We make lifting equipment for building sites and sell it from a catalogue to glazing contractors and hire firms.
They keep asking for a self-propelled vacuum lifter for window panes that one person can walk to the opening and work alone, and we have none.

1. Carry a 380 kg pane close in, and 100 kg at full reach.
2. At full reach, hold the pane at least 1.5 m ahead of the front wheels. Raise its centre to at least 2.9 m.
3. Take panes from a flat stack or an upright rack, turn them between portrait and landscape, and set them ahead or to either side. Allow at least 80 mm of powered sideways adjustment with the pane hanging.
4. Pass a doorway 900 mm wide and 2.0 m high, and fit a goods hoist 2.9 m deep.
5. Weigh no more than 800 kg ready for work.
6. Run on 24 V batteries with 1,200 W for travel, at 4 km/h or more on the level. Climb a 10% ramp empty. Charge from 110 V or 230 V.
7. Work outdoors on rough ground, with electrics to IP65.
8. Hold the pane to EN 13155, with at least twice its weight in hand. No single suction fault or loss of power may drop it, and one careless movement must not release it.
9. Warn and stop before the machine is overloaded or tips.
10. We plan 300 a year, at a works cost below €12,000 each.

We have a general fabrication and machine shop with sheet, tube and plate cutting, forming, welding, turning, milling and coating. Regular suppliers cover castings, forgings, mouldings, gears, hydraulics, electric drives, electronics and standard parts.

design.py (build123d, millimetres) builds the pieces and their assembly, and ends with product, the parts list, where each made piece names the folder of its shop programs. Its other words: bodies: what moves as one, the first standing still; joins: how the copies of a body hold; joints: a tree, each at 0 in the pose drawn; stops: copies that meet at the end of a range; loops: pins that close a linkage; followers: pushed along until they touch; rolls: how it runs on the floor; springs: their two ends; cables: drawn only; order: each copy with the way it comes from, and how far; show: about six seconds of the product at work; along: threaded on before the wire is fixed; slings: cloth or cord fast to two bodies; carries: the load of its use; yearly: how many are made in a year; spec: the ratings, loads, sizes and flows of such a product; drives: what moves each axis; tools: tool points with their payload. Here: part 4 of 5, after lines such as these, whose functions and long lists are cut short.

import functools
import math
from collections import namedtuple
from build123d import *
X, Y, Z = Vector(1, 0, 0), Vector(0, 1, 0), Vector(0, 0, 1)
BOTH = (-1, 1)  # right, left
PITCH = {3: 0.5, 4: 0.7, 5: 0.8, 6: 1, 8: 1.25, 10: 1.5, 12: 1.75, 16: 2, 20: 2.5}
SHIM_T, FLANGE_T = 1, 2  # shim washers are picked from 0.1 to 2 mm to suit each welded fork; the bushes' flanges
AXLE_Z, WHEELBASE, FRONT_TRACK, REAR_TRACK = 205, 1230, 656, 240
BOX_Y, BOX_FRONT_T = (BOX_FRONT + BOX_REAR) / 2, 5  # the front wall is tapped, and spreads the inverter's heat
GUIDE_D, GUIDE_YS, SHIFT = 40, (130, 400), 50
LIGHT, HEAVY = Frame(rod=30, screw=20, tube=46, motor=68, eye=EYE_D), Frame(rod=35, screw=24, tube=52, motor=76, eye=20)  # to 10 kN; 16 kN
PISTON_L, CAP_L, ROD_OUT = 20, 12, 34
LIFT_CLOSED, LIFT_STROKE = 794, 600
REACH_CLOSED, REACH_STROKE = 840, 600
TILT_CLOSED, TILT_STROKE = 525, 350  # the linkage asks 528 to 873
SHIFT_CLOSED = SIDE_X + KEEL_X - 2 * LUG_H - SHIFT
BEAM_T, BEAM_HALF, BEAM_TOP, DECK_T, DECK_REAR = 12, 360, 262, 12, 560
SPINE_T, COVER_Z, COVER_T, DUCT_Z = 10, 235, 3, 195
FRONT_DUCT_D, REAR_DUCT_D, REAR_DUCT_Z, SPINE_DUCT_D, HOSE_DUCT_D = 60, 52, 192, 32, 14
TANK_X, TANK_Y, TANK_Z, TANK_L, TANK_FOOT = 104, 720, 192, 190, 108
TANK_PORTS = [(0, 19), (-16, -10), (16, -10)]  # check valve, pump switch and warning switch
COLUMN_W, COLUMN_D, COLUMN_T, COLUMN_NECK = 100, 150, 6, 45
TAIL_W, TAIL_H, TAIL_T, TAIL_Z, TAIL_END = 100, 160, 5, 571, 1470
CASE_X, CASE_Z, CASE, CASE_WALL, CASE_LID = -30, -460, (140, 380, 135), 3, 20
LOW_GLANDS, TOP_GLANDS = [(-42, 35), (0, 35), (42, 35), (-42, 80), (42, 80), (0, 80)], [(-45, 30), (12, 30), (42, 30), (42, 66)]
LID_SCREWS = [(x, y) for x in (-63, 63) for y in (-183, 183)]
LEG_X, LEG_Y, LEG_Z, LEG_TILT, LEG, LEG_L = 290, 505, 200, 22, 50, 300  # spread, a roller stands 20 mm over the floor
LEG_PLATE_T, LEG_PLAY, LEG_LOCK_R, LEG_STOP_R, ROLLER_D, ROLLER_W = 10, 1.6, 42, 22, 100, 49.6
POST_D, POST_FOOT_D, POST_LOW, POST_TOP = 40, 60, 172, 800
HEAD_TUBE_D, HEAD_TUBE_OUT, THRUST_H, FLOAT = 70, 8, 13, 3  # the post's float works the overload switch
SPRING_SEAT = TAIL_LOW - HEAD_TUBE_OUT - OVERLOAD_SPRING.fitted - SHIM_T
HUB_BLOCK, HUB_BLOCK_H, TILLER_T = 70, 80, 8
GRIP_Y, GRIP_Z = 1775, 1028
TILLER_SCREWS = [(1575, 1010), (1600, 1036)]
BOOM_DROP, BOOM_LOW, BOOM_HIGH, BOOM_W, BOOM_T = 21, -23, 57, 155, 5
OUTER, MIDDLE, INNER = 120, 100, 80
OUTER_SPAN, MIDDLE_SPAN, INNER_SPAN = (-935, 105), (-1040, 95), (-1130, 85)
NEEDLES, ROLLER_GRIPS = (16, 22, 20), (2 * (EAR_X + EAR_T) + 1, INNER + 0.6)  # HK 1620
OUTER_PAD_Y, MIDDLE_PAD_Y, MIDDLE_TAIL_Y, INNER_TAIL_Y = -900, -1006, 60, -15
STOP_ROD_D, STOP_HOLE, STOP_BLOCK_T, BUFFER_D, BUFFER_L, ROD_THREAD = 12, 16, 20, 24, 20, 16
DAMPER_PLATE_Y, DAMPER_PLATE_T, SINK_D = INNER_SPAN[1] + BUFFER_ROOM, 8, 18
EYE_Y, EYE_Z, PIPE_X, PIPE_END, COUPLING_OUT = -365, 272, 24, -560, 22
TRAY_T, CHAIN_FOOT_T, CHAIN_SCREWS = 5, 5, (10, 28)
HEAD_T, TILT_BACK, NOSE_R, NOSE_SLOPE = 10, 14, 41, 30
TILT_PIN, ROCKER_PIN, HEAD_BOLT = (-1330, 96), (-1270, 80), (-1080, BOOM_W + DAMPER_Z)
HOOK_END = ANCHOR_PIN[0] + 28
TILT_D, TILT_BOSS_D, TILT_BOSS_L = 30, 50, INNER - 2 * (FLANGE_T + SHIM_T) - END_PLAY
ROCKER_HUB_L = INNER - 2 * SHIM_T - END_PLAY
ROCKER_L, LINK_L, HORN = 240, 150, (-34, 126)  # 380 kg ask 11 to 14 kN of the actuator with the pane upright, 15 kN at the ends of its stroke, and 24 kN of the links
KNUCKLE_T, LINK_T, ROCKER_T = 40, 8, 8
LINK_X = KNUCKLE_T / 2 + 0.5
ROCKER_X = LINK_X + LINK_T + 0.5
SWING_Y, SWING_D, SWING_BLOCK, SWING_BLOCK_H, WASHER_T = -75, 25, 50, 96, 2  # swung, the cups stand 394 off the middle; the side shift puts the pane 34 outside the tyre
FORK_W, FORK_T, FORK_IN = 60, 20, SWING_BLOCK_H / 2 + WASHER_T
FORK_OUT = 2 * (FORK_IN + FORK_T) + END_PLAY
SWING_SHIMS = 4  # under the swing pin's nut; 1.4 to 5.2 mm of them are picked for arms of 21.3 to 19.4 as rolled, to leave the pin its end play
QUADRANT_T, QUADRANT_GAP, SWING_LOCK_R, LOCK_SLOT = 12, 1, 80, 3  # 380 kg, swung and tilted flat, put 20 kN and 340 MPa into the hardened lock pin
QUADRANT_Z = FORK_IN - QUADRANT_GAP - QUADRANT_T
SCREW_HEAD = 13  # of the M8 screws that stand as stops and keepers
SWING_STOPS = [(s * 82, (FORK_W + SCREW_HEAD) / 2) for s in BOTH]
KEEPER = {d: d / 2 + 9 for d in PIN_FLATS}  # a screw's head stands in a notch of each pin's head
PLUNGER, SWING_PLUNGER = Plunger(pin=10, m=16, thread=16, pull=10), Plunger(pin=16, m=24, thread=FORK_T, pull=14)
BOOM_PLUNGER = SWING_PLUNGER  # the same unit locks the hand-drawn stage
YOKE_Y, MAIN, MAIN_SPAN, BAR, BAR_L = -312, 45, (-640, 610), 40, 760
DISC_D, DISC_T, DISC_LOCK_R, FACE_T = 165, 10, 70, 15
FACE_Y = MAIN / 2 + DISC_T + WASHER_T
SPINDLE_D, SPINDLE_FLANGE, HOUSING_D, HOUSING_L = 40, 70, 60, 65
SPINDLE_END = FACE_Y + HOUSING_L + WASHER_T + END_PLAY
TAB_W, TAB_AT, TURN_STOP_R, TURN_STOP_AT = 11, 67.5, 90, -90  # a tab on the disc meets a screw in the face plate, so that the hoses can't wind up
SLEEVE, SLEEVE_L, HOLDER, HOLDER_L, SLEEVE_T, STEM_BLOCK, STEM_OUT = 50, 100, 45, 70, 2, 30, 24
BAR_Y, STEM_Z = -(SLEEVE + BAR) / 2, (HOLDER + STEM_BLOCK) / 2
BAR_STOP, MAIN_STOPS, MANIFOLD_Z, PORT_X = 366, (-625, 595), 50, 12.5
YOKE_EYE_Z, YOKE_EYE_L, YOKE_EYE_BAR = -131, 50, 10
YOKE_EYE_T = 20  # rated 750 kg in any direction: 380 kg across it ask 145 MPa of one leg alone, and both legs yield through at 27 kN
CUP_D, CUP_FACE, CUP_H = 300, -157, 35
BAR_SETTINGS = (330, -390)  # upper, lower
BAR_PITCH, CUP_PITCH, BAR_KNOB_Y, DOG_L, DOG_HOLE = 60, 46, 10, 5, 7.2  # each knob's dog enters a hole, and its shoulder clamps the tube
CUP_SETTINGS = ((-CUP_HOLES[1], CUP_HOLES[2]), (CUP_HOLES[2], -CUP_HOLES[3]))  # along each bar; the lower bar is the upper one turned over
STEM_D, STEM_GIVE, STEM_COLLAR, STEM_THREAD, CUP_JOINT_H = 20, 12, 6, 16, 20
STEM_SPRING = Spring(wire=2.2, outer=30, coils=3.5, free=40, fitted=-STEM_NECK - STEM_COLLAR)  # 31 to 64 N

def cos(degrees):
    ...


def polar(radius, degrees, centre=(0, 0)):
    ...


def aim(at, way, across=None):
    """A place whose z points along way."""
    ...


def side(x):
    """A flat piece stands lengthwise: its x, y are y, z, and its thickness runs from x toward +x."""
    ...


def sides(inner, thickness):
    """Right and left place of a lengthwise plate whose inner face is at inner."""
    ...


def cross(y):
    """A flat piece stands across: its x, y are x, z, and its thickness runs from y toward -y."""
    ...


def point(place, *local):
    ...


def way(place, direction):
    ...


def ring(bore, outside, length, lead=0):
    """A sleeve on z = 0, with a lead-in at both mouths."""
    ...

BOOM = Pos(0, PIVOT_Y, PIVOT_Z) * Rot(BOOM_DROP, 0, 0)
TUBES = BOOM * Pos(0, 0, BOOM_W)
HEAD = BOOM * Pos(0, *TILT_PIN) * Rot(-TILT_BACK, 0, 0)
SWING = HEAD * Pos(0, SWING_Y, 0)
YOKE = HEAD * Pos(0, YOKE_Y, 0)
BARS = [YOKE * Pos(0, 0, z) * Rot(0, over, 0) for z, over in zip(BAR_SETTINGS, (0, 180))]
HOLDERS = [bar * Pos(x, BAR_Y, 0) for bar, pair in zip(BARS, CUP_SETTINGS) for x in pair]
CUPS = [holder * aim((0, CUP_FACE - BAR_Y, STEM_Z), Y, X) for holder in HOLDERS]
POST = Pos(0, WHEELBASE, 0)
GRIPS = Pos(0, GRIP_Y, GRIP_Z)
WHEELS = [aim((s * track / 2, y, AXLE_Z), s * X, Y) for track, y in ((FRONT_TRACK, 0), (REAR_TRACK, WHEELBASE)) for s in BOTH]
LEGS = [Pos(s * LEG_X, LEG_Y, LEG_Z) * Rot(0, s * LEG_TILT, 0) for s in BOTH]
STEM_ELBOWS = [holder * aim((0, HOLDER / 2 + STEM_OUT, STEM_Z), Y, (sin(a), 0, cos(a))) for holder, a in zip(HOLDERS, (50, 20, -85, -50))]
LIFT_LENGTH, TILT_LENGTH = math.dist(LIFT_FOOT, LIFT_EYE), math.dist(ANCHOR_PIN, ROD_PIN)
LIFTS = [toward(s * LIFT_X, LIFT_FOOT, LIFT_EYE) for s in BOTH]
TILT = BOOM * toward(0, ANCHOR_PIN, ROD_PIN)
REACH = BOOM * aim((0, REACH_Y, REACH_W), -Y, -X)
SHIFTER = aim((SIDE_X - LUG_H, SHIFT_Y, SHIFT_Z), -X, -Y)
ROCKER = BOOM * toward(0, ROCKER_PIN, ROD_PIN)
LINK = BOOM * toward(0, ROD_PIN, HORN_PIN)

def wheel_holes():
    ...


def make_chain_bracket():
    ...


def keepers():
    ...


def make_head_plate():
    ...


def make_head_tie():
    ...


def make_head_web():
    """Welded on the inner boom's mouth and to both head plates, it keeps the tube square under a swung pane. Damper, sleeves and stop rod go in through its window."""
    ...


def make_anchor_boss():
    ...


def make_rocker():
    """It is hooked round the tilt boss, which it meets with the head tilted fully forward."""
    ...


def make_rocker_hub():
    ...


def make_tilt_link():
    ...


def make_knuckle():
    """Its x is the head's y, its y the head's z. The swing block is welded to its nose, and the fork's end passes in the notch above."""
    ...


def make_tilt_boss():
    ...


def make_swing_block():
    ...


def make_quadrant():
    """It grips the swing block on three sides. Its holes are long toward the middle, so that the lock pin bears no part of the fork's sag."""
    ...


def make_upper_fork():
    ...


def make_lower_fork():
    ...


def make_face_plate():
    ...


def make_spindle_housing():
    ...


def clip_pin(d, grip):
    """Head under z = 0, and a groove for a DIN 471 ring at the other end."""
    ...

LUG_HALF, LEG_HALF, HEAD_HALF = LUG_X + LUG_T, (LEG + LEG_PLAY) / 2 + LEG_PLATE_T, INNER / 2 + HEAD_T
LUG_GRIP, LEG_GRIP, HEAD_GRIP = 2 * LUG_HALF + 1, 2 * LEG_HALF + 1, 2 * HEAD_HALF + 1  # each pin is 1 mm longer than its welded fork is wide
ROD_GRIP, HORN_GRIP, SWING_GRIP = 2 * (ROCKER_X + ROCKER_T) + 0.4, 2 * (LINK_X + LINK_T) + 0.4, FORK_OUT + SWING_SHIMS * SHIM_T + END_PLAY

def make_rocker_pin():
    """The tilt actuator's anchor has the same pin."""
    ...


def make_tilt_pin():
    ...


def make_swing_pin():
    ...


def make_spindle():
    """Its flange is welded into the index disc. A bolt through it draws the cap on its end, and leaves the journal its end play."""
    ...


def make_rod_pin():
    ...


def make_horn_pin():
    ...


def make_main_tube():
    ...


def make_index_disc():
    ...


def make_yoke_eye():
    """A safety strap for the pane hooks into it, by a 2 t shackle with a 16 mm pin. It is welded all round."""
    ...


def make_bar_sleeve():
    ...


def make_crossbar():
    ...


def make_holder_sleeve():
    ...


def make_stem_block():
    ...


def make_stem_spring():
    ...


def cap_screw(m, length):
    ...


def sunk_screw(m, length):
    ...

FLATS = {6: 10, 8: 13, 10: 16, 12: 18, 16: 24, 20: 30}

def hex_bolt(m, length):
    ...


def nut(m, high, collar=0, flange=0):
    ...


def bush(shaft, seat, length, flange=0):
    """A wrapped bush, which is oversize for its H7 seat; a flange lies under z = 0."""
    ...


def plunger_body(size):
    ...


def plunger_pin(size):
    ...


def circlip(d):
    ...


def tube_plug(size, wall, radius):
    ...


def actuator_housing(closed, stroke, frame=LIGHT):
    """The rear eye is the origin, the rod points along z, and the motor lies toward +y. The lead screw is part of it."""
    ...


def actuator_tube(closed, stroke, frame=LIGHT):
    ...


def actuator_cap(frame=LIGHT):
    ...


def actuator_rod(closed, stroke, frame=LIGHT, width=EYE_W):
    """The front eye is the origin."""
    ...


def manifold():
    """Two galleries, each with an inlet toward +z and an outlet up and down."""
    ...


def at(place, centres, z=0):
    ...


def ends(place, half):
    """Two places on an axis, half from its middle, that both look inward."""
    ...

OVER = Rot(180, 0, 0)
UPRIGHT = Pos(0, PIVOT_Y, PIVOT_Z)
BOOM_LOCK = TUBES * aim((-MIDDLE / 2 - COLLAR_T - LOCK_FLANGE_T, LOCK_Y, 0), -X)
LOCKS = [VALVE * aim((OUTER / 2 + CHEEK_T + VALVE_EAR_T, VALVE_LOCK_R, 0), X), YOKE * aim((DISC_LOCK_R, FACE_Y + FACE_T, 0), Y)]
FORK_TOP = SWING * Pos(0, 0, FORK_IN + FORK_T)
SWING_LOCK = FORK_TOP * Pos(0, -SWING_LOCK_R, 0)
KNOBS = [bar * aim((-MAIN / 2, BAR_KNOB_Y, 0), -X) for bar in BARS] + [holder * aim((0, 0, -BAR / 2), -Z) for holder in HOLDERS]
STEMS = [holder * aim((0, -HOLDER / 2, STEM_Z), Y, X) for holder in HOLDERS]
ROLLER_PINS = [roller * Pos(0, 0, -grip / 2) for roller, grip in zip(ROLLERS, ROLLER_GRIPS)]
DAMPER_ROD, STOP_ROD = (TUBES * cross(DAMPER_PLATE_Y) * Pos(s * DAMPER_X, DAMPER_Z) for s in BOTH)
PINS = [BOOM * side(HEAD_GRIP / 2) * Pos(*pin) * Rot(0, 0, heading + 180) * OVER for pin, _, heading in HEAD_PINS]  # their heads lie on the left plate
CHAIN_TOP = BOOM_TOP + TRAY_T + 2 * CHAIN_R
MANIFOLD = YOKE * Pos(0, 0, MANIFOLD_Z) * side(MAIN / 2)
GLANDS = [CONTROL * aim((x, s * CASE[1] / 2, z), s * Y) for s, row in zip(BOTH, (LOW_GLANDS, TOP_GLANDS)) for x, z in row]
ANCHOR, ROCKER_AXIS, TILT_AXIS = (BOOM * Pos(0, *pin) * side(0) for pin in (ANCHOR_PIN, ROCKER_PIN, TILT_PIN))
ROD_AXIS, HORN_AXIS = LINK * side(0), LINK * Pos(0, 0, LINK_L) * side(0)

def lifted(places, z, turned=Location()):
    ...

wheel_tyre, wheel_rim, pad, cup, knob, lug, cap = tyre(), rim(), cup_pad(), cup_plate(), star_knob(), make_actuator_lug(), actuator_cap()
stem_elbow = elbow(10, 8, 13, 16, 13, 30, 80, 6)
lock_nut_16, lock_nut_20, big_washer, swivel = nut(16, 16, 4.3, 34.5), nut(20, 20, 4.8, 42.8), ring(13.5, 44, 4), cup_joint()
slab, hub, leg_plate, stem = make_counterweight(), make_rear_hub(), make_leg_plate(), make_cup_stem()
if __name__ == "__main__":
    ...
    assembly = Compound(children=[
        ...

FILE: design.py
        ROLLER_PINS[0] * clip_pin(NEEDLES[0], ROLLER_GRIPS[0]),  # Mouth roller pin-1
        ROLLER_PINS[1] * clip_pin(NEEDLES[0], ROLLER_GRIPS[1]),  # Tail roller pin-1
        *[place * Pos(0, 0, grip + 0.05) * circlip(NEEDLES[0]) for place, grip in zip(ROLLER_PINS, ROLLER_GRIPS)],  # Roller circlip
        *[place * sunk_screw(8, 20) for place in lifted([DAMPER_ROD, STOP_ROD], -DAMPER_PLATE_T, OVER)],  # Boom stop screw with thread lock
        BOOM_LOCK * plunger_body(BOOM_PLUNGER),  # Boom plunger-1
        BOOM_LOCK * plunger_pin(BOOM_PLUNGER),  # Boom plunger pin-1
        *[place * plunger_body(PLUNGER) for place in LOCKS],  # Index plunger
        *[place * plunger_pin(PLUNGER) for place in LOCKS],  # Plunger pin

        *[BOOM * place * make_head_plate() for place in sides(INNER / 2, HEAD_T)],  # Head plate
        BOOM * cross(HOOK_END) * make_head_tie(),  # Head tie-1
        TUBES * cross(INNER_SPAN[0]) * make_head_web(),  # Head web-1
        *[place * make_anchor_boss() for place in ends(ANCHOR, INNER / 2)],  # Anchor boss
        BOOM * Pos(0, 0, CHAIN_TOP - TRAY_T) * make_chain_bracket(),  # Chain bracket-1
        BOOM * side(HEAD_HALF) * Pos(*HEAD_BOLT) * hex_bolt(12, 120),  # Head bolt-1
        BOOM * side(-HEAD_HALF) * Pos(*HEAD_BOLT) * OVER * nut(12, 10.8, 3.6),  # Head bolt nut-1
        PINS[0] * make_rocker_pin(),  # Anchor pin-1
        PINS[0] * Pos(0, 0, HEAD_GRIP) * lock_nut_16,  # Anchor nut-1
        PINS[1] * make_rocker_pin(),  # Rocker pin-1
        PINS[1] * Pos(0, 0, HEAD_GRIP) * lock_nut_16,  # Rocker nut-1
        PINS[2] * make_tilt_pin(),  # Tilt pin-1
        PINS[2] * Pos(0, 0, HEAD_GRIP) * lock_nut_20,  # Head nut-1
        *[place * cap_screw(8, 8) for place in at(BOOM * side(HEAD_HALF), keepers()) + [FORK_TOP * Pos(0, -KEEPER[SWING_D], 0)]],  # Keeper screw
        TILT * actuator_housing(TILT_CLOSED, TILT_STROKE, HEAVY),  # Tilt actuator motor-1
        TILT * actuator_tube(TILT_CLOSED, TILT_STROKE, HEAVY),  # Tilt actuator tube-1
        TILT * Pos(0, 0, TILT_CLOSED - ROD_OUT - CAP_L) * actuator_cap(HEAVY),  # Tilt actuator cap-1
        TILT * Pos(0, 0, TILT_LENGTH) * actuator_rod(TILT_CLOSED, TILT_STROKE, HEAVY, KNUCKLE_T),  # Tilt actuator rod-1
        *[ROCKER * place * make_rocker() for place in sides(ROCKER_X, ROCKER_T)],  # Rocker
        ROCKER_AXIS * Pos(0, 0, -ROCKER_HUB_L / 2) * make_rocker_hub(),  # Rocker hub-1
        *[place * bush(20, 23, 20) for place in ends(ROCKER_AXIS, ROCKER_HUB_L / 2)],  # Rocker bush
        *[place * ring(20.15, 28, SHIM_T) for place in ends(ROCKER_AXIS, ROCKER_HUB_L / 2 + SHIM_T)],  # Rocker shim
        *[LINK * place * make_tilt_link() for place in sides(LINK_X, LINK_T)],  # Tilt link
        *[LINK * place * Pos(0, v) * bush(20, 23, LINK_T) for place in sides(LINK_X, LINK_T) for v in (0, LINK_L)],  # Link bush
        ROD_AXIS * Pos(0, 0, -ROCKER_X - ROCKER_T - 0.2) * make_rod_pin(),  # Rod pin-1
        HORN_AXIS * Pos(0, 0, -LINK_X - LINK_T - 0.2) * make_horn_pin(),  # Horn pin-1
        *[axis * Pos(0, 0, z + 0.25) * circlip(20) for axis, z in ((ROD_AXIS, ROCKER_X + ROCKER_T), (HORN_AXIS, LINK_X + LINK_T))],  # Circlip
        HEAD * side(0) * make_knuckle(),  # Knuckle-1
        TILT_AXIS * Pos(0, 0, -TILT_BOSS_L / 2) * make_tilt_boss(),  # Tilt boss-1
        *[place * bush(TILT_D, TILT_D + 4, 24, 42) for place in ends(TILT_AXIS, TILT_BOSS_L / 2)],  # Tilt bush
        *[place * ring(TILT_D + 0.15, 42, SHIM_T) for place in ends(TILT_AXIS, TILT_BOSS_L / 2 + FLANGE_T + SHIM_T)],  # Tilt shim
        SWING * make_swing_block(),  # Swing block-1
        *[place * bush(SWING_D, SWING_D + 3, 25) for place in ends(SWING, SWING_BLOCK_H / 2)],  # Swing bush
        SWING * Pos(0, 0, QUADRANT_Z) * make_quadrant(),  # Quadrant-1
        *[place * cap_screw(8, 8) for place in at(SWING, SWING_STOPS, QUADRANT_Z + QUADRANT_T)],  # Swing stop screw
        *[SWING * Pos(0, 0, z) * ring(25.5, 45, WASHER_T) for z in (-FORK_IN, FORK_IN - WASHER_T)],  # Swing washer
        SWING * Pos(0, 0, FORK_IN) * make_upper_fork(),  # Upper fork-1
        FORK_TOP * Pos(0, 0, -FORK_OUT) * make_lower_fork(),  # Lower fork-1
        YOKE * cross(FACE_Y + FACE_T) * make_face_plate(),  # Face plate-1
        YOKE * cross(FACE_Y + HOUSING_L) * make_spindle_housing(),  # Spindle housing-1
        *[place * bush(SPINDLE_D, SPINDLE_D + 4, 20) for place in ends(YOKE * cross(FACE_Y + HOUSING_L / 2), HOUSING_L / 2)],  # Spindle bush
        YOKE * cross(FACE_Y) * Pos(*polar(TURN_STOP_R, TURN_STOP_AT)) * cap_screw(8, 8),  # Turn stop screw-1
        FORK_TOP * Rot(0, 0, 90) * OVER * make_swing_pin(),  # Swing pin-1
        *[FORK_TOP * Pos(0, 0, k * SHIM_T - SWING_GRIP) * ring(SWING_D + 0.15, 35, SHIM_T) for k in range(SWING_SHIMS)],  # Swing shim
        FORK_TOP * Pos(0, 0, -SWING_GRIP) * OVER * lock_nut_20,  # Head nut-2
        SWING_LOCK * plunger_body(SWING_PLUNGER),  # Swing plunger-1
        SWING_LOCK * plunger_pin(SWING_PLUNGER),  # Swing plunger pin-1

        *[YOKE * cross(y) * ring(42, HOUSING_D, WASHER_T) for y in (FACE_Y, FACE_Y + HOUSING_L + WASHER_T)],  # Yoke washer
        YOKE * aim((0, MAIN / 2, 0), Y) * make_spindle(),  # Spindle-1
        YOKE * aim((0, SPINDLE_END, 0), Y) * ring(22, 72, 6),  # Spindle cap-1
        YOKE * aim((0, SPINDLE_END + 6, 0), Y) * hex_bolt(20, 160),  # Spindle bolt-1
        YOKE * cross(-MAIN / 2) * lock_nut_20,  # Head nut-3
        YOKE * make_main_tube(),  # Main tube-1
        YOKE * cross(MAIN / 2 + DISC_T) * make_index_disc(),  # Index disc-1
        YOKE * Pos(MAIN / 2, 0, YOKE_EYE_Z) * cross(YOKE_EYE_T / 2) * make_yoke_eye(),  # Yoke eye-1
        MANIFOLD * manifold(),  # Hose manifold-1
        *[place * cap_screw(4, 10) for place in at(MANIFOLD, [(0, -17), (0, 17)], 6)],  # Manifold screw
        *[YOKE * aim((0, 0, z), s * Z, X) * tube_plug(MAIN, 4, 6) for s, z in zip(BOTH, MAIN_SPAN)],  # Main tube plug
        *[YOKE * aim((MAIN / 2, 0, z), X, Z) * hex_bolt(6, 55) for z in MAIN_STOPS],  # Main stop bolt
        *[bar * Pos(s * BAR_STOP, BAR_Y, BAR / 2) * hex_bolt(6, 50) for bar in BARS for s in BOTH],  # Bar stop bolt
        *[YOKE * aim((-MAIN / 2, 0, z), -X, Z) * nut(6, 5.2, 1.8) for z in MAIN_STOPS],  # Stop nut
        *[bar * Pos(s * BAR_STOP, BAR_Y, -BAR / 2) * OVER * nut(6, 5.2, 1.8) for bar in BARS for s in BOTH],  # Stop nut
        *[place * make_bar_sleeve() for place in BARS],  # Bar sleeve
        *[place * Pos(0, BAR_Y, 0) * make_crossbar() for place in BARS],  # Crossbar
        *[bar * aim((s * BAR_L / 2, BAR_Y, 0), s * X, Y) * tube_plug(BAR, 3, 5) for bar in BARS for s in BOTH],  # Crossbar plug
        *[place * Pos(0, 0, 2.5) * nut(10, 8) for place in KNOBS],  # Weld nut
        *[place * knob for place in KNOBS],  # Star knob
        *[place * make_holder_sleeve() for place in HOLDERS],  # Holder sleeve
        *[place * Pos(0, 0, STEM_Z) * cross(0) * make_stem_block() for place in HOLDERS],  # Stem block
        *[place * bush(STEM_D, STEM_D + 3, 15) for seat in lifted(STEMS, HOLDER / 2) for place in ends(seat, HOLDER / 2)],  # Stem bush
        *[place * make_stem_spring() for place in lifted(STEMS, -STEM_SPRING.fitted)],  # Stem spring
        *[place * stem for place in STEMS],  # Cup stem
        *[place * nut(20, 14, 6) for place in lifted(STEMS, HOLDER)],  # Stem nut
        *[place * stem_elbow for place in STEM_ELBOWS],  # Stem elbow
        *[place * swivel for place in lifted(CUPS, CUP_H)],  # Cup joint
        *[place * pad for place in CUPS],  # Suction cup
        *[place * cup for place in CUPS],  # Cup plate
    ])


# ---------------------------------------------------------------- product

ORANGE, RED, ZINC, BLACK = "#f07814 paint", "#b82024 paint", "zinc steel", "black plastic"
S355, SHEET, PIN_STEEL, SHAFT_STEEL, ACETAL = "structural steel S355", "mild steel S235", "alloy steel 42CrMo4", "hardened shaft steel", "acetal (POM)"  # the pins' bar is bought tempered
STAINLESS = "stainless steel 304"


def made(material, finish, names):
    return {name: {"folder": name.lower().replace(" ", "_"), "material": material, "finish": finish} for name in names.split(", ")}


def bought(what, finish, material, grams, *threads):
    return {"bought": what, "finish": finish, "material": material, "grams": grams, **({"threads": list(threads)} if threads else {})}


def thread(male, d, pitch, start, end):
    return {"male": male, "d": d, "pitch": pitch, "from": list(start), "to": list(end)}


def stud(d, pitch, start, end):
    return thread(True, d, pitch, (0, 0, start), (0, 0, end))


def lock_nut(m, high, grams):
    return bought(f"flanged nylon-insert lock nut DIN 6926 M{m}", ZINC, "steel", grams, thread(False, m, PITCH[m], (0, 0, 0), (0, 0, high)))


def plain_bush(size, grams):
    return bought(f"wrapped plain bush {size}, PTFE lined", "bronze", "bronze", grams)


def shim(size, grams):
    return bought(f"shim washer DIN 988 {size}x{SHIM_T}", "stainless steel", "stainless steel", grams)


def rubber_grommet(hole, wall):
    return bought(f"grommet {hole} mm, for a {wall} mm wall", "black rubber", "rubber EPDM", round(hole * (wall + 8) / 100))


def actuator(name, rating, grams):
    what = f"linear actuator 24 V DC {rating}, self-locking, with brake, end switches and Hall encoder, IP66"
    parts = zip(("motor", "tube", "cap", "rod"), ("#26282b plastic", "aluminium", BLACK, "stainless steel"), ("aluminium", "aluminium", "PA6", "stainless steel"), grams)
    return {f"{name} actuator {part}": bought(what, finish, material, g) for part, finish, material, g in parts}


def standard(**sizes):
    return {name.replace("_", " "): {"bought": size, **({"finish": ZINC} if size.startswith("ISO") else {})} for name, size in sizes.items()}


TRANSAXLE = "transaxle 24 V 1200 W AC motor, gearbox 32:1 with differential, 12 N m brake, Hall encoder, motor and brake IP65"
TILLER_HEAD = "tiller head with throttle, horn keys and belly switch, CAN, IP65"
WHEEL = "wheel 16x6.50-8, foam filled, 4 x 100"
HUB_BEARING = "deep groove ball bearing 6205-2RS, sealed both sides, greased for life"
VALVE_NAME = "twin 3/2 lever valve for vacuum, DN8, with position switch IP65"
SMALL_PLUNGER, LARGE_PLUNGER = "index plunger M16x1.5, pin 10, with spring", "index plunger M24x2, hardened pin 16, with spring"
STOP_BOX_NAME = "emergency stop button in its box, 2 NC, IP66"
DAMPER_NAME = "hydraulic damper 14/28, stroke 650, 700 N at 0.15 m/s both ways, with floating piston, eye 12 and rod end M8 female"
CUP = "suction cup 300 mm, flat, for glass"
CASE_NAME = "die-cast enclosure 380 x 140 x 135, IP65, with vent"
LIMIT_SWITCH = "plunger limit switch 24 V 6 A, IP66"  # snap action, 0.1 mm between on and off
WHEEL_THREADS = [thread(False, 12, 1.75, (*c, 0), (*c, -14)) for c in wheel_holes()]
PORT, NECK = stud(10, 1, 0, -8), stud(22, 1, 0, -28)

PIECES = {
    **made(S355, ORANGE, "Side plate, Hood tie, Axle bracket, Actuator lug, Floor plate, Front beam, Rear beam, Lift deck, Spine, Cover post, Right keel, Left keel, Keel tie, Guide boss, "
           "Column, Column cheek, Column cap, Pivot boss, Tail, Tail plate, Head tube, Steering stop, Leg plate, Support leg, Leg end, Tiller hub, Tiller plate, Tiller tie, "
           "Outer boom, Outer collar, Boom end, Boom cheek, Boom eye, Lift block, Saddle strap, Valve ear, Middle boom, Middle collar, Roller ear, Inner boom, Stop block, Head plate, Head tie, "
           "Head web, Damper plate, Anchor boss, Chain bracket"),
    **made(SHEET, ORANGE, "Box tray, Box front, Box rear, Box lid, Battery stop, Hood, Mudguard, Mudguard flange, Base rim, Base cover, Column cover, Switch bracket, Chain tray, Holder lug, "
           "Pendant holder, Vacuum pipe"),
    **made(SHEET, RED, "Counterweight"),
    **made(SHEET, ZINC, "Battery clamp, Mounting plate, Weight spacer, Hub spacer, Hub collar, Dowel keeper"),
    **made(S355, ZINC, "Weight rod, Steering post, Thrust cup, Rear axle, Rear hub, Pivot pin, Pin flag, Boom roller, Stop rod, Rocker, Rocker hub, Tilt link, Knuckle, Tilt boss, Swing block, Quadrant, "
           "Upper fork, Lower fork, Face plate, Spindle housing, Spindle, Main tube, Index disc, Yoke eye, Bar sleeve, Crossbar, Holder sleeve, Stem block, Cup stem"),
    **made(PIN_STEEL, ZINC, "Actuator pin, Leg pin, Rocker pin, Tilt pin, Swing pin, Rod pin, Horn pin"),
    "Anchor pin": made(PIN_STEEL, ZINC, "Rocker pin")["Rocker pin"],
    **made(STAINLESS, "stainless steel", "Wide shim, Narrow shim, Stem spring"),
    **made("spring steel", ZINC, "Overload spring"),
    **made(SHAFT_STEEL, "chrome", "Guide bar"),
    **made(ACETAL, "white plastic", "Roller, Wide mouth pad, Narrow mouth pad, Wide tail pad, Narrow tail pad, Pad dowel"),
    **made("FR4", "green plastic", "Relay board"),
    **made(S355, ORANGE, "Lock boss"),
    **standard(
        Clamp_rod="ROD M8x240", Clamp_nut="ISO7040 M8", Hood_screw_with_thread_lock="ISO7380 M6x10", Cover_screw_with_thread_lock="ISO7380 M6x12",
        Bracket_screw_with_thread_lock="ISO4762 M6x14", Bracket_washer="ISO7089 M6", Mudguard_bolt_with_thread_lock="ISO4017 M8x12", Wall_screw="ISO4762 M5x10", Chain_screw="ISO4762 M5x10",
        Axle_bolt="ISO4017 M10x30", Wheel_bolt_with_thread_lock="ISO4017 M12x16", End_bolt_with_thread_lock="ISO4017 M12x25", Switch_screw="ISO4762 M5x35",
        Foot_screw_with_thread_lock="ISO4762 M6x14", Case_screw="ISO4762 M6x14", Driver_screw="ISO4762 M3x8", Board_screw_with_thread_lock="ISO4762 M3x6",
        Lid_screw="ISO4762 M4x25", Charger_screw_with_nylon_patch="ISO4762 M5x10", Manifold_screw="ISO4762 M4x10",
        Head_bolt="ISO4017 M12x120", Head_bolt_nut="ISO7040 M12", Spindle_bolt="ISO4017 M20x160", Column_cover_screw_with_thread_lock="ISO7380 M5x10", Stop_box_screw="ISO4762 M5x12",
        Keeper_screw="ISO4762 M8x8", Turn_stop_screw="ISO4762 M8x8", Tiller_bolt="ISO4017 M12x110", Tiller_nut="ISO7040 M12", Tiller_screw="ISO7380 M8x20", Keeper_bolt_with_thread_lock="ISO4017 M10x16",
        Holder_bolt_with_thread_lock="ISO4017 M10x20", Valve_screw="ISO4762 M5x45", Mouth_pad_screw_with_thread_lock="ISO7380 M8x12",
        Boom_stop_screw_with_thread_lock="ISO10642 M8x20", Tail_pad_screw_with_thread_lock="ISO10642 M4x8", Swing_stop_screw="ISO4762 M8x8", Main_stop_bolt="ISO4017 M6x55",
        Bar_stop_bolt="ISO4017 M6x50", Stop_nut="ISO7040 M6",
        Cable_gland="GLAND M16", Buffer_bolt_with_thread_lock="ISO4017 M8x16",
    ),
    **actuator("Lift", "10 kN, stroke 600, 12 mm/s", (4300, 1300, 40, 1700)),
    **actuator("Reach", "6.8 kN, stroke 600, 15 mm/s", (4300, 1400, 40, 1800)),
    **actuator("Tilt", "16 kN, stroke 350, 7.5 mm/s", (5400, 1000, 50, 1500)),
    **actuator("Shift", "4.5 kN, stroke 100, 8 mm/s", (3700, 160, 40, 500)),
    "Transaxle case": bought(TRANSAXLE, "aluminium", "aluminium", 15000),
    "Traction motor": bought(TRANSAXLE, "black paint", "steel", 9000),
    "Traction brake": bought(TRANSAXLE, "blackened steel", "steel", 1800),
    "Right half shaft": bought(TRANSAXLE, "blackened steel", "steel", 3000, *WHEEL_THREADS),
    "Left half shaft": bought(TRANSAXLE, "blackened steel", "steel", 3700, *WHEEL_THREADS),
    "Tyre": bought(WHEEL, "black rubber", "rubber NR", 10500),
    "Rim": bought(WHEEL, "#b4b8bc paint", "steel", 2600),
    "Tiller head": bought(TILLER_HEAD, "#4a4e55 plastic", "PA6-GF30", 1200,
        *[thread(False, 8, 1.25, (s * HUB_BLOCK / 2, y - GRIP_Y, z - GRIP_Z), (s * 19, y - GRIP_Y, z - GRIP_Z)) for s in BOTH for y, z in TILLER_SCREWS]),
    "Right grip": bought(TILLER_HEAD, BLACK, "PA6-GF30", 300),
    "Left grip": bought(TILLER_HEAD, BLACK, "PA6-GF30", 300),
    "Throttle": bought(TILLER_HEAD, "#f59520 plastic", "PA6", 90),
    "Belly pad": bought(TILLER_HEAD, "#b02538 plastic", "PA6", 70),
    "Rocker key": bought(TILLER_HEAD, "#f59520 plastic", "PA6", 6),
    "Suction cup": bought(CUP, "#303236 rubber", "rubber EPDM", 750),

    "Cup plate": bought(CUP, "aluminium", "aluminium", 780, thread(False, 16, 2, (0, 0, CUP_H), (0, 0, CUP_H - 20))),
    "Vacuum valve": bought(VALVE_NAME, "aluminium", "aluminium", 420, *[thread(False, d, pitch, (s * PIPE_X, a, 0), (s * PIPE_X, b, 0)) for s in BOTH for d, pitch, a,
        b in ((16, 1.5, 23, 14), (12, 1, -23, -11))]),
    "Valve lever": bought(VALVE_NAME, "blackened steel", "stainless steel", 330),
    "Index plunger": bought(SMALL_PLUNGER, "stainless steel", "stainless steel", 50, stud(PLUNGER.m, 1.5, 0, -PLUNGER.thread)),
    "Plunger pin": bought(SMALL_PLUNGER, BLACK, "stainless steel", 45),
    "Swing plunger": bought(LARGE_PLUNGER, ZINC, "steel", 90, stud(SWING_PLUNGER.m, 2, 0, -SWING_PLUNGER.thread)),
    "Swing plunger pin": bought(LARGE_PLUNGER, BLACK, "hardened steel", 125),
    "Boom plunger": bought(LARGE_PLUNGER, ZINC, "steel", 90, stud(BOOM_PLUNGER.m, 2, 0, -BOOM_PLUNGER.thread)),
    "Boom plunger pin": bought(LARGE_PLUNGER, BLACK, "hardened steel", 125),
    "Cup joint": bought("rubber flex joint for suction cups, M16 male, M20x1.5 female, bore 8", "dark grey rubber", "steel", 130, stud(16, 2, 0, -18),
        thread(False, 20, 1.5, (0, 0, CUP_JOINT_H), (0, 0, 3))),
    "Vacuum gauge": bought("vacuum gauge 50 mm, -1 bar, M10x1", "stainless steel", "stainless steel", 90, stud(10, 1, 0, -14)),
    "Gauge dial": bought("vacuum gauge 50 mm, -1 bar, M10x1", "white plastic", "aluminium", 10),
    "Hose elbow": bought("swivel hose elbow M16x1.5, DN8", ZINC, "steel", 95, stud(16, 1.5, 0, -8)),
    "Bulkhead elbow": bought("swivel hose elbow with long stud M16x1.5, DN8", ZINC, "steel", 105, stud(16, 1.5, 0, -16)),
    "Gauge tee": bought("push-in tee, M16x1.5 female to 8 and 4 mm hose, with seal", "nickel", "brass", 45, thread(False, 16, 1.5, (0, 0, 0), (0, 0, 10.5))),
    "Gauge coupling": bought("push-in elbow, M10x1 female to 4 mm hose, with seal", "nickel", "brass", 25, thread(False, 10, 1, (0, 0, 0), (0, 0, 8.5))),
    "Stem elbow": bought("swivel hose elbow M10x1, DN6", "nickel", "brass", 30, PORT),
    "Pipe coupling": bought("push-in reducer, 12 mm pipe to 10 mm hose, for vacuum", "nickel", "brass", 35),
    "Hose manifold": bought("twin hose manifold, 2 x 3 push-in ports 10 mm", "aluminium", "aluminium", 130),
    "Vacuum tank": bought("vacuum tank 0.7 l", "aluminium", "aluminium", 520,
        *[thread(False, 10, 1, (x, s * TANK_L / 2, z), (x, s * (TANK_L / 2 - 10), z)) for s, ports in zip(BOTH, (TANK_PORTS, [(0, 0)])) for x, z in ports]),
    "Check valve": bought("check valve M10x1, DN4", "brass", "brass", 35, PORT),
    "Vacuum switch": bought("vacuum switch -0.7 bar, opens on vacuum, M10x1, IP65", BLACK, "PA6", 45, PORT),
    "Warning switch": bought("vacuum switch -0.6 bar, closes on vacuum, M10x1, IP65", BLACK, "PA6", 45, PORT),
    "Vacuum filter": bought("vacuum filter 50 um, M10x1", "white plastic", "PP", 30, PORT),
    "Vacuum pump": bought("diaphragm vacuum pump 24 V 36 W, 20 l/min, -0.8 bar, suppressed, on rubber feet, IP65", "dark grey plastic", "aluminium", 900),
    "Battery": bought("deep-cycle AGM battery 12 V 90 Ah", "dark grey plastic", "PP", 27000),
    "Traction inverter": bought("AC traction inverter 24 V 70 A continuous (peak 150 A), CAN, with brake output and terminal boots, IP65", BLACK, "aluminium", 1300),
    "Main contactor": bought("sealed main contactor 24 V 150 A, coil with diode, auxiliary contact, terminal boots, IP67", BLACK, "PA6", 380),
    "Main fuse": bought("fuse 125 A in its sealed holder, with terminal boots, IP67", BLACK, "PA6", 110),
    "Branch fuses": bought("sealed fuse block with negative bus, fuses 50 A and 15 A, IP67", BLACK, "PA6", 120),
    "Actuator driver": bought("two-channel DC motor driver 24 V, 20 A continuous each, CAN, with enable, current limit and Hall inputs", "dark grey plastic", "aluminium", 240),
    "Safety controller": bought("safety controller 24 V 3 W, CAN, 8 inputs, 4 outputs, PL d", "yellow plastic", "PA6", 180),
    "Tilt sensor": bought("tilt sensor 24 V, one axis, 360 degrees, for upright mounting, CAN, PL d", BLACK, "PA6", 50),
    "Load pin": bought("load measuring pin 16 x 48, 20 kN, 24 V, CAN in and out, with stepped flag, IP67", "stainless steel", "stainless steel", 260),
    "Tiller stop box": bought(STOP_BOX_NAME, "yellow plastic", "PC", 130),
    "Tiller stop button": bought(STOP_BOX_NAME, "red plastic", "PA6", 15),
    "Charger": bought("battery charger 110-230 V in, 24 V 12 A out, IP65, double insulated, with fused mains inlet", "#2868b8 plastic", "PC", 1700),
    "Overload switch": bought(LIMIT_SWITCH, "#56648c paint", "zinc", 245),
    "Switch plunger": bought(LIMIT_SWITCH, "stainless steel", "stainless steel", 15),
    "Control case": bought(CASE_NAME, "#d2d4d2 paint", "aluminium", 1400, *[thread(False, 4, 0.7, (*c, CASE[2] - CASE_LID), (*c, CASE[2] - CASE_LID - 14)) for c in LID_SCREWS],
                           *[thread(False, 16, 1.5, (x, s * CASE[1] / 2, z), (x, s * (CASE[1] / 2 - CASE_WALL), z)) for s, row in zip(BOTH, (LOW_GLANDS, TOP_GLANDS)) for x, z in row]),
    "Control lid": bought(CASE_NAME, "#d2d4d2 paint", "aluminium", 540),
    "Sounder": bought("panel sounder with warning lamp 6 to 28 V, 22 mm, IP65", "grey plastic", "PC", 30, NECK),
    "Main switch": bought("panel main switch 24 V 10 A, 22 mm, IP65", BLACK, "PA6", 50, NECK),
    "Charge meter": bought("battery charge meter 24 V, 44 mm, IP65", "dark grey plastic", "PC", 70, stud(44, 1.5, 0, -40)),
    "Stop button base": bought("emergency stop button 22 mm, 2 NC, IP65", "yellow plastic", "PA6", 45, NECK),
    "Emergency stop button": bought("emergency stop button 22 mm, 2 NC, IP65", "red plastic", "PA6", 12),
    "Panel nut": bought("ring nut M22x1", BLACK, "PA6", 2, thread(False, 22, 1, (0, 0, 0), (0, 0, 6))),
    "Meter nut": bought("ring nut M44x1.5", BLACK, "PA6", 4, thread(False, 44, 1.5, (0, 0, 0), (0, 0, 6))),
    "Grommet": rubber_grommet(40, BOX_FRONT_T), "Duct grommet": rubber_grommet(25, COLUMN_T), "Front beam grommet": rubber_grommet(FRONT_DUCT_D, BEAM_T),
    "Rear beam grommet": rubber_grommet(REAR_DUCT_D, SPINE_T), "Spine grommet": rubber_grommet(SPINE_DUCT_D, SPINE_T), "Hose grommet": rubber_grommet(HOSE_DUCT_D, COLUMN_T + SPINE_T),
    "Case grommet": rubber_grommet(32, COLUMN_T + CASE_WALL + 4),  # potted round its leads for IP65; drawn open
    "Pendant": bought("pendant control, 8 keys, CAN, with magnet and coiled cord, IP66", "#b4b6bc plastic", "ABS", 260),
    "Cable chain": bought("cable chain 40 x 26, R55", BLACK, "PA6", 950),
    "Board spacer": bought("hexagon spacer M3x10, male and female", "nickel", "brass", 2, stud(3, 0.5, 0, -3.4), thread(False, 3, 0.5, (0, 0, 10), (0, 0, 3))),
    "Weld nut": bought("weld nut DIN 929 M10", ZINC, "mild steel S235", 9, thread(False, 10, 1.5, (0, 0, 0), (0, 0, 8))),
    "Star knob": bought("star knob 50, hardened stud M10x25 with dog point", BLACK, "PA6", 50, stud(10, 1.5, 20, 0)),
    "Anchor nut": lock_nut(16, 20.3, 50), "Rocker nut": lock_nut(16, 20.3, 50), "Head nut": lock_nut(20, 24.8, 92), "Hub nut": lock_nut(20, 24.8, 92),
    "Stem nut": bought("nylon-insert lock nut DIN 985 M20x1.5", ZINC, "steel", 62, thread(False, 20, 1.5, (0, 0, 0), (0, 0, 20))),
    "Spindle cap": bought("washer DIN 440 M20", ZINC, "steel", 174),
    "Pivot shim": shim("30x42", 5), "Tilt shim": shim("30x42", 5), "Rocker shim": shim("20x28", 2), "Swing shim": shim("25x35", 4), "Spring shim": shim("45x55", 6),
    "Hub bearing inner ring": bought(HUB_BEARING, "steel", "bearing steel", 35), "Hub bearing outer ring": bought(HUB_BEARING, "steel", "bearing steel", 95),
    "Needle bearing": bought("drawn cup needle bearing HK 1620 2RS", "steel", "bearing steel", 18),
    "Mouth roller pin": bought("headed hinge pin 16 h6 x 68 with ring groove, hardened and ground", "steel", "bearing steel", 120),
    "Tail roller pin": bought("headed hinge pin 16 h6 x 80.6 with ring groove, hardened and ground", "steel", "bearing steel", 140),
    "Boom damper": bought(DAMPER_NAME, "black paint", "steel", 1500),
    "Boom damper rod": bought(DAMPER_NAME, "chrome", "steel", 900, thread(False, 8, 1.25, (0, 0, 0), (0, 0, ROD_THREAD))),
    "Short damper sleeve": bought("spacer sleeve 13x20x10", ZINC, "steel", 14), "Long damper sleeve": bought("spacer sleeve 13x20x45", ZINC, "steel", 64),
    "Boom buffer": bought("hollow polyurethane buffer 24 x 20 for a 12 mm rod, 90 Shore A, 500 N/mm", "#c0281e rubber", "TPU", 8),
    "Buffer washer": bought("washer DIN 6340 M8", ZINC, "steel", 11),
    "Post seal": bought("V-ring V-60A", "black rubber", "rubber NBR", 6),
    "Hood seal": bought("self-adhesive EPDM foam strip 8 x 5", "black rubber", "foam", 4), "Battery packing": bought("self-adhesive EPDM foam strip 40 x 8", "black rubber", "foam", 6),
    "End washer": bought("washer DIN 440 M12", ZINC, "steel", 43),
    "Roller screw": bought("shoulder screw ISO 7379 16x50 M12, with locking patch", ZINC, "steel", 130, stud(12, 1.75, -50, -68)),
    "Lift screw": bought("shoulder screw ISO 7379 16x60 M12, with locking patch", "blackened steel", "steel", 145, stud(12, 1.75, -60, -78)),
    "Leg lock pin": bought("ball lock pin 12x75", "stainless steel", "stainless steel", 100),
    "Leg stop pin": bought("spring pin ISO 8752 10x70", ZINC, "spring steel", 27),
    "Circlip": bought("circlip DIN 471 20x1.2", "blackened steel", "spring steel", 2),
    **dict.fromkeys(("Pin circlip", "Roller circlip"), bought("circlip DIN 471 16x1", "stainless steel", "stainless steel", 1)),
    "Guide bush": plain_bush("40x44x40", 80), "Post bush": plain_bush("40x44x40", 80), "Pivot bush": plain_bush("30x34x30 with flange", 50),
    "Rocker bush": plain_bush("20x23x20", 15), "Link bush": plain_bush("20x23x8", 6), "Stem bush": plain_bush("20x23x15", 11),
    "Tilt bush": plain_bush("30x34x26 with flange", 45), "Swing bush": plain_bush("25x28x25", 23), "Spindle bush": plain_bush("40x44x20", 40),
    "Swing washer": bought("thrust washer 25x45x2", "bronze", "bronze", 18), "Yoke washer": bought("thrust washer 42x60x2", "bronze", "bronze", 25),
    "Thrust bearing lower ring": bought("thrust ball bearing 51108", "steel", "bearing steel", 65),
    "Thrust bearing upper ring": bought("thrust ball bearing 51108", "steel", "bearing steel", 55),
    "Main tube plug": bought("tube plug 45x45", "grey plastic", "LDPE", 9), "Crossbar plug": bought("tube plug 40x40", BLACK, "LDPE", 7),
}


def one(names):
    return [f"{name}-1" for name in names.split(", ")]


def some(name, *numbers):
    return [f"{name}-{k}" for k in numbers]


def run(name, first, last):
    return some(name, *range(first, last + 1))


def each(names, count):
    return [copy for name in names.split(", ") for copy in run(name, 1, count)]


def nth(names, k):
    return [f"{name}-{k}" for name in names.split(", ")]


def case_of(name, k=1):
    return nth(f"{name} actuator motor, {name} actuator tube, {name} actuator cap", k)


def clevis(k):
    return some("Actuator lug", 2 * k - 1, 2 * k) + [CLEVIS_PIN_NAMES[k - 1], f"Pin circlip-{k}"]


def wheel(k):
    return nth("Tyre, Rim", k) + run("Wheel bolt with thread lock", 4 * k - 3, 4 * k)


SIDES = list(enumerate(("right", "left"), 1))
LEVELS = list(enumerate(("upper", "lower"), 1))
CLEVIS_PIN_NAMES = each("Load pin", 2) + each("Actuator pin", 4)
KNOB_SEATS = [f"{level} bar" for _, level in LEVELS] + [f"cup {k}" for k in range(1, 5)]

BODIES = {
    "front": each("Side plate", 2),
    "right wheel": wheel(1) + one("Right half shaft"),
    "left wheel": wheel(2) + one("Left half shaft"),
    "chassis": one("Floor plate, Front beam, Rear beam, Lift deck, Right keel, Left keel, Keel tie, Column, Column cap, Column cover, Pivot boss, Tail, Tail plate, Head tube, Switch bracket, "
                   "Overload switch, Overload spring, Control case, Mounting plate, Relay board, Safety controller, Tilt sensor, Control lid, Sounder, Main switch, Charge meter, Stop button base, "
                   "Emergency stop button, Meter nut, Charger, Front beam grommet, Rear beam grommet")
    + each("Base rim, Spine, Base cover, Column cheek, Pivot bush, Pivot shim, Post bush, Steering stop, Weight rod, Bracket washer, Bracket screw with thread lock, Switch screw, "
           "Vacuum gauge, Gauge dial, Bulkhead elbow, Gauge tee, Gauge coupling, Vacuum tank, Check valve, Vacuum switch, Warning switch, Vacuum filter, Vacuum pump, "
           "Charger screw with nylon patch, Leg pin, Case grommet, Spine grommet, Hose grommet", 2)
    + each("Cover post, Cover screw with thread lock, Column cover screw with thread lock, Guide boss, Guide bush, Weight spacer, Case screw, Board spacer, Board screw with thread lock, Lid screw, "
           "Leg plate, Duct grommet", 4)
    + each("Panel nut, Actuator driver", 3) + each("Counterweight, Foot screw with thread lock", 8) + each("Driver screw", 10) + each("Cable gland", len(GLANDS))
    + run("End washer", 5, 8) + run("End bolt with thread lock", 5, 8) + some("Pin circlip", 7, 8) + clevis(1) + clevis(2) + clevis(6),
    **{f"{hand} leg": nth("Support leg, Leg end, Roller screw, Leg stop pin", k) for k, hand in SIDES},
    **{f"{hand} roller": nth("Roller", k) for k, hand in SIDES},
    **{f"{hand} leg pin": nth("Leg lock pin", k) for k, hand in SIDES},
    "tiller": one("Steering post, Rear axle, Thrust bearing lower ring, Post seal, Tiller hub, Tiller tie, Tiller bolt, Tiller nut, Tiller head, Right grip, Left grip, Belly pad, "
                  "Tiller stop box, Tiller stop button")
    + each("Hub spacer, Hub collar, Hub nut, Tiller plate, Rocker key, Stop box screw", 2) + each("Hub bearing inner ring, Tiller screw", 4),
    "thrust cup": one("Thrust cup, Thrust bearing upper ring, Spring shim"),
    "overload": one("Switch plunger"),
    "throttle": one("Throttle"),
    **{f"{hand} rear wheel": wheel(k + 2) + nth("Rear hub", k) + some("Hub bearing outer ring", 2 * k - 1, 2 * k) for k, hand in SIDES},
    "boom": one("Outer boom, Outer collar, Boom end, Boom eye, Saddle strap, Valve ear, Chain tray, Pivot pin, Pin flag, Keeper bolt with thread lock, Holder bolt with thread lock, Holder lug, Pendant holder, Pendant, Vacuum valve, Cable chain")
    + each("Boom cheek, Lift block, Lift screw, Valve screw, Vacuum pipe, Pipe coupling, Hose elbow, Chain screw", 2) + each("Wide mouth pad, Wide shim, Dowel keeper", 4)
    + each("Pad dowel, Mouth pad screw with thread lock", 8) + one("Index plunger") + clevis(3),
    "valve lever": one("Valve lever"),
    **{f"{hand} lift case": case_of("Lift", k) for k, hand in SIDES},
    **{f"{hand} lift rod": nth("Lift actuator rod", k) for k, hand in SIDES},
    "middle boom": one("Middle boom, Middle collar, Lock boss, Mouth roller pin, Roller circlip, Boom plunger, Damper plate, Boom damper rod, Stop rod, Buffer washer, Buffer bolt with thread lock")
    + each("Roller ear, Boom buffer, Boom stop screw with thread lock", 2) + each("Narrow mouth pad, Narrow shim", 3) + run("Pad dowel", 9, 14) + run("Dowel keeper", 5, 7)
    + each("Wide tail pad", 4) + run("Wide shim", 5, 8) + run("Mouth pad screw with thread lock", 9, 14) + each("Tail pad screw with thread lock", 16) + clevis(4),
    "inner boom": one("Inner boom, Stop block, Tail roller pin, Head tie, Head web, Head bolt, Head bolt nut, Chain bracket, Anchor pin, Anchor nut, Rocker pin, Rocker nut, Tilt pin, Head nut, "
                      "Boom damper, Short damper sleeve, Long damper sleeve")
    + each("Head plate, Anchor boss", 2) + some("Roller circlip", 2) + each("Narrow tail pad, Keeper screw", 3) + run("Narrow shim", 4, 6) + run("Tail pad screw with thread lock", 17, 28) + some("Chain screw", 3, 4),
    **{f"{end} roller": nth("Boom roller", k) + some("Needle bearing", 2 * k - 1, 2 * k) for k, end in enumerate(("mouth", "tail"), 1)},
    **{f"{name.lower()} case": case_of(name) for name in ("Shift", "Reach", "Tilt")},
    **{f"{name.lower()} rod": one(f"{name} actuator rod") for name in ("Shift", "Reach", "Tilt")},
    "rocker": one("Rocker hub, Rod pin, Circlip") + each("Rocker, Rocker bush, Rocker shim", 2),
    **{f"{hand} link": nth("Tilt link", k) + some("Link bush", 2 * k - 1, 2 * k) for k, hand in SIDES},
    "knuckle": one("Knuckle, Tilt boss, Swing block, Quadrant, Horn pin") + some("Circlip", 2) + each("Tilt bush, Tilt shim, Swing bush, Swing stop screw, Swing washer", 2),
    "fork": one("Upper fork, Lower fork, Face plate, Spindle housing, Turn stop screw, Swing pin, Swing plunger") + each("Spindle bush", 2) + some("Head nut", 2) + some("Keeper screw", 4)
    + some("Index plunger", 2) + each("Swing shim", SWING_SHIMS),
    "yoke": one("Spindle, Spindle cap, Spindle bolt, Main tube, Index disc, Yoke eye, Hose manifold") + some("Head nut", 3) + each("Yoke washer, Manifold screw, Main tube plug, Main stop bolt, Stop nut", 2),
    **{f"{level} bar": nth("Bar sleeve, Crossbar, Weld nut", k) + [copy for j in (2 * k - 1, 2 * k) for copy in nth("Crossbar plug, Bar stop bolt", j) + nth("Stop nut", j + 2)] for k, level in LEVELS},
    **{f"cup {k}": nth("Holder sleeve, Stem block, Stem spring", k) + nth("Weld nut", k + 2) + some("Stem bush", 2 * k - 1, 2 * k) for k in range(1, 5)},
    **{f"stem {k}": nth("Cup stem, Stem nut, Stem elbow, Cup joint, Suction cup, Cup plate", k) for k in range(1, 5)},
    **{f"{seat} knob": nth("Star knob", k) for k, seat in enumerate(KNOB_SEATS, 1)},
    **{name: nth("Plunger pin", k) for k, name in enumerate(("valve lock", "rotation lock"), 1)},
    "boom lock": one("Boom plunger pin"),
    "swing lock": one("Swing plunger pin"),
}


def join(kind, first, others):
    return [[first, other, kind] for other in others]


def pairs(kind, firsts, seconds):
    return [[a, b, kind] for a, b in zip(firsts, seconds)]


# All welds are MAG fillets, made in jigs before the coat. Screws in tapped steel are set with medium thread lock; the charger's have a nylon patch, as it cracks polycarbonate.
JOINS = [
    *[j for k in (1, 2) for j in join("weld", f"Side plate-{k}", each("Hood tie", 2) + nth("Axle bracket", k) + one("Box tray, Box front"))],
    *join("weld", "Box tray-1", one("Box front, Box rear, Battery stop")), ["Hood tie-2", "Box front-1", "weld"], ["Hood seal-1", "Box front-1", "glue"],
    *pairs("glue", each("Battery packing", 4), 2 * one("Box rear, Box tray")), *join("weld", "Side plate-2", some("Actuator lug", 9, 10)),
    *pairs("weld", each("Mudguard", 2), each("Mudguard flange", 2)),
    *join("weld", "Floor plate-1", one("Front beam, Rear beam, Column") + each("Base rim, Spine", 2) + each("Cover post", 4)),
    *join("weld", "Front beam-1", one("Lift deck, Right keel, Left keel") + each("Base rim", 2) + each("Leg plate", 4)),
    *join("weld", "Lift deck-1", one("Rear beam") + each("Base rim", 2) + each("Actuator lug", 4)),
    *[j for k in (1, 2) for j in join("weld", f"Spine-{k}", one("Rear beam, Column") + nth("Base rim", k))],
    *join("weld", "Right keel-1", one("Keel tie") + some("Guide boss", 1, 2) + some("Actuator lug", 11, 12)),
    *join("weld", "Left keel-1", one("Keel tie") + some("Guide boss", 3, 4)),
    *join("weld", "Column-1", one("Column cap, Tail") + each("Column cheek", 2)),
    *[j for k in (1, 2) for j in join("weld", f"Column cheek-{k}", one("Column cap, Pivot boss"))],
    *join("weld", "Tail-1", one("Tail plate, Head tube") + each("Steering stop", 2)),
    *pairs("weld", each("Support leg", 2), each("Leg end", 2)),
    ["Steering post-1", "Rear axle-1", "weld"],
    *[j for k in (1, 2) for j in join("weld", f"Tiller plate-{k}", one("Tiller hub, Tiller tie"))],
    *join("weld", "Outer boom-1", one("Outer collar, Boom end, Boom eye, Saddle strap, Chain tray") + each("Boom cheek, Lift block", 2) + some("Actuator lug", 5, 6)),
    ["Valve ear-1", "Boom cheek-2", "weld"], ["Saddle strap-1", "Lift block-1", "weld"], ["Pivot pin-1", "Pin flag-1", "weld"], ["Pendant holder-1", "Holder lug-1", "weld"],
    *join("weld", "Middle collar-1", one("Middle boom, Lock boss") + each("Roller ear", 2) + some("Actuator lug", 7, 8)),
    *join("weld", "Inner boom-1", one("Stop block, Head web") + each("Head plate", 2)), ["Damper plate-1", "Middle boom-1", "weld"],
    *[j for k in (1, 2) for j in join("weld", f"Head plate-{k}", one("Head tie, Head web") + nth("Anchor boss", k))],
    ["Head plate-2", "Chain bracket-1", "weld"],
    *join("weld", "Rocker hub-1", each("Rocker", 2)),
    *join("weld", "Knuckle-1", one("Tilt boss, Swing block")), ["Quadrant-1", "Swing block-1", "weld"],
    *join("weld", "Face plate-1", one("Upper fork, Lower fork, Spindle housing")),
    *join("weld", "Index disc-1", one("Main tube, Spindle")), ["Yoke eye-1", "Main tube-1", "weld"],
    *pairs("weld", each("Bar sleeve", 2), each("Crossbar", 2)),
    *pairs("weld", each("Bar sleeve", 2) + each("Holder sleeve", 4), each("Weld nut", 6)),
    *pairs("weld", each("Holder sleeve", 4), each("Stem block", 4)),
    *pairs("press", each("Guide bush", 4), each("Guide boss", 4)), *pairs("press", each("Leg stop pin", 2), each("Support leg", 2)),
    *join("press", "Pivot boss-1", each("Pivot bush", 2)), *join("press", "Head tube-1", each("Post bush", 2)), *join("press", "Rocker hub-1", each("Rocker bush", 2)),
    *pairs("press", each("Link bush", 4), some("Tilt link", 1, 1, 2, 2)),
    *join("press", "Tilt boss-1", each("Tilt bush", 2)), *join("press", "Swing block-1", each("Swing bush", 2)), *join("press", "Spindle housing-1", each("Spindle bush", 2)),
    *pairs("press", each("Stem bush", 8), some("Stem block", 1, 1, 2, 2, 3, 3, 4, 4)), *pairs("press", each("Needle bearing", 4), some("Boom roller", 1, 1, 2, 2)),
    ["Post seal-1", "Steering post-1", "press"], *join("press", "Stop rod-1", each("Boom buffer", 2)),
    *pairs("press", each("Hub bearing outer ring", 4), some("Rear hub", 1, 1, 2, 2)),
    *join("press", "Main tube-1", each("Main tube plug", 2)), *pairs("press", each("Crossbar plug", 4), some("Crossbar", 1, 1, 2, 2)),
    *pairs("press", each("Pipe coupling", 2), each("Vacuum pipe", 2)),  # a collet and an O-ring grip the pipe
    *pairs("crimp", each("Vacuum gauge", 2), each("Gauge dial", 2)), *pairs("snap", each("Circlip", 2), one("Rod pin, Horn pin")),
    *pairs("snap", each("Pin circlip", 8), CLEVIS_PIN_NAMES + each("Leg pin", 2)), *pairs("snap", each("Roller circlip", 2), one("Mouth roller pin, Tail roller pin")),
    *join("rests", "Box lid-1", one("Box tray, Box front, Box rear")), ["Pendant-1", "Pendant holder-1", "magnet"],
]


def joint(name, kind, on, moves, place, axis, span=None, **more):
    return {"name": name, "type": kind, "on": on, "moves": moves, "at": point(place, 0, 0, 0), "axis": way(place, axis), **({"range": list(span)} if span else {}), **more}


def stop(name, value, a, b):
    return {"joint": name, "at": value, "between": [a, b]}


def travel_of(closed, stroke, length):
    return closed - length, closed + stroke - length


RAISED = {"lift": BOOM_DROP}
LIFT_TRAVEL, TILT_TRAVEL = travel_of(LIFT_CLOSED, LIFT_STROKE, LIFT_LENGTH), travel_of(TILT_CLOSED, TILT_STROKE, TILT_LENGTH)
BOLT_CORNER = FLATS[6] / 2 / cos(30)
BAR_LIMITS = [(inner + SLEEVE_L / 2, abs(z) - BOLT_CORNER - SLEEVE_L / 2) for inner, z in zip((DISC_D / 2, -YOKE_EYE_Z), MAIN_STOPS[::-1])]
BAR_TRAVELS = [[limit - abs(z) for limit in limits] for z, limits in zip(BAR_SETTINGS, BAR_LIMITS)]
CUP_TRAVELS = [(max(CUP_D - abs(other), (SLEEVE + HOLDER_L) / 2) - abs(x), BAR_STOP - BOLT_CORNER - HOLDER_L / 2 - abs(x)) for pair in CUP_SETTINGS for x, other in (pair, pair[::-1])]
TAB_REACH = math.degrees(math.asin((TAB_W + SCREW_HEAD) / 2 / TURN_STOP_R))
TURN_TRAVEL, KNOB_OUT = (TAB_AT - TURN_STOP_AT - 360 + TAB_REACH, TAB_AT - TURN_STOP_AT - TAB_REACH), 360 * (DOG_L + 1) / PITCH[10]
BAR_ENDS = [2 * j + (1 if x < 0 else 2) for j, pair in enumerate(CUP_SETTINGS) for x in pair]

JOINTS = [
    *[joint(f"{hand} wheel", "hinge", "front", f"{hand} wheel", Pos(WHEELS[k - 1].position), X) for k, hand in SIDES],
    joint("side shift", "slide", "front", "chassis", Pos(0, GUIDE_YS[0], AXLE_Z), X, (-SHIFT, SHIFT)),
    joint("shift case", "hinge", "front", "shift case", SHIFTER, X, (-1, 1)),
    joint("shift rod", "slide", "shift case", "shift rod", SHIFTER * Pos(0, 0, SHIFT_CLOSED - ROD_OUT), Z, (-SHIFT, SHIFT)),
    # On a level boom, the overload spring lifts the tail on the post at 451 kg drawn in or 109 kg fully out. The wheels stay down and the tail rises; here the post sinks
    joint("steering", "turn-slide", "chassis", "tiller", POST * Pos(0, 0, TAIL_Z), Z, range={"turn": [-90, 90], "slide": [-FLOAT, 0]}, holds_by="hand"),
    joint("thrust cup", "slide", "chassis", "thrust cup", POST * Pos(0, 0, SPRING_SEAT), Z, (-FLOAT, 0)),
    joint("overload", "slide", "chassis", "overload", POST * Pos(0, 0, POST_TOP + 20), Z, (-FLOAT, 0)),
    joint("throttle", "hinge", "tiller", "throttle", GRIPS, X, (-20, 20), holds_by=one("Throttle, Tiller head")),  # a spring inside centres it
    *[joint(f"{hand} rear wheel", "hinge", "tiller", f"{hand} rear wheel", Pos(WHEELS[k + 1].position), X) for k, hand in SIDES],
    *[joint(f"{hand} leg pin", "slide", "chassis", f"{hand} leg pin", LEGS[k - 1] * Pos(0, LEG_LOCK_R, 0), Z, (0, 90), comes_out=True) for k, hand in SIDES],
    *[joint(f"{hand} leg", "hinge", "chassis", f"{hand} leg", LEGS[k - 1], -BOTH[k - 1] * Z, (0, 90), after={f"{hand} leg pin": 90},
        holds_by=nth("Leg lock pin, Support leg", k)) for k, hand in SIDES],
    *[joint(f"{hand} roller", "hinge", f"{hand} leg", f"{hand} roller", LEGS[k - 1] * Pos(0, LEG_L + 37, 0), Y) for k, hand in SIDES],
    joint("lift", "hinge", "chassis", "boom", UPRIGHT, -X, (BOOM_LOW + BOOM_DROP, BOOM_HIGH + BOOM_DROP)),
    *[joint(f"{hand} lift case", "hinge", "chassis", f"{hand} lift case", LIFTS[k - 1], -X, (-2, 16)) for k, hand in SIDES],
    *[joint(f"{hand} lift rod", "slide", f"{hand} lift case", f"{hand} lift rod", LIFTS[k - 1] * Pos(0, 0, LIFT_CLOSED - ROD_OUT), Z, LIFT_TRAVEL) for k, hand in SIDES],
    joint("extension", "slide", "boom", "middle boom", TUBES * Pos(0, OUTER_PAD_Y, 0), -Y, (0, REACH_STROKE), after=RAISED),
    joint("reach case", "hinge", "boom", "reach case", REACH, X, (-1, 1)),
    joint("reach rod", "slide", "reach case", "reach rod", REACH * Pos(0, 0, REACH_CLOSED - ROD_OUT), Z, (0, REACH_STROKE)),
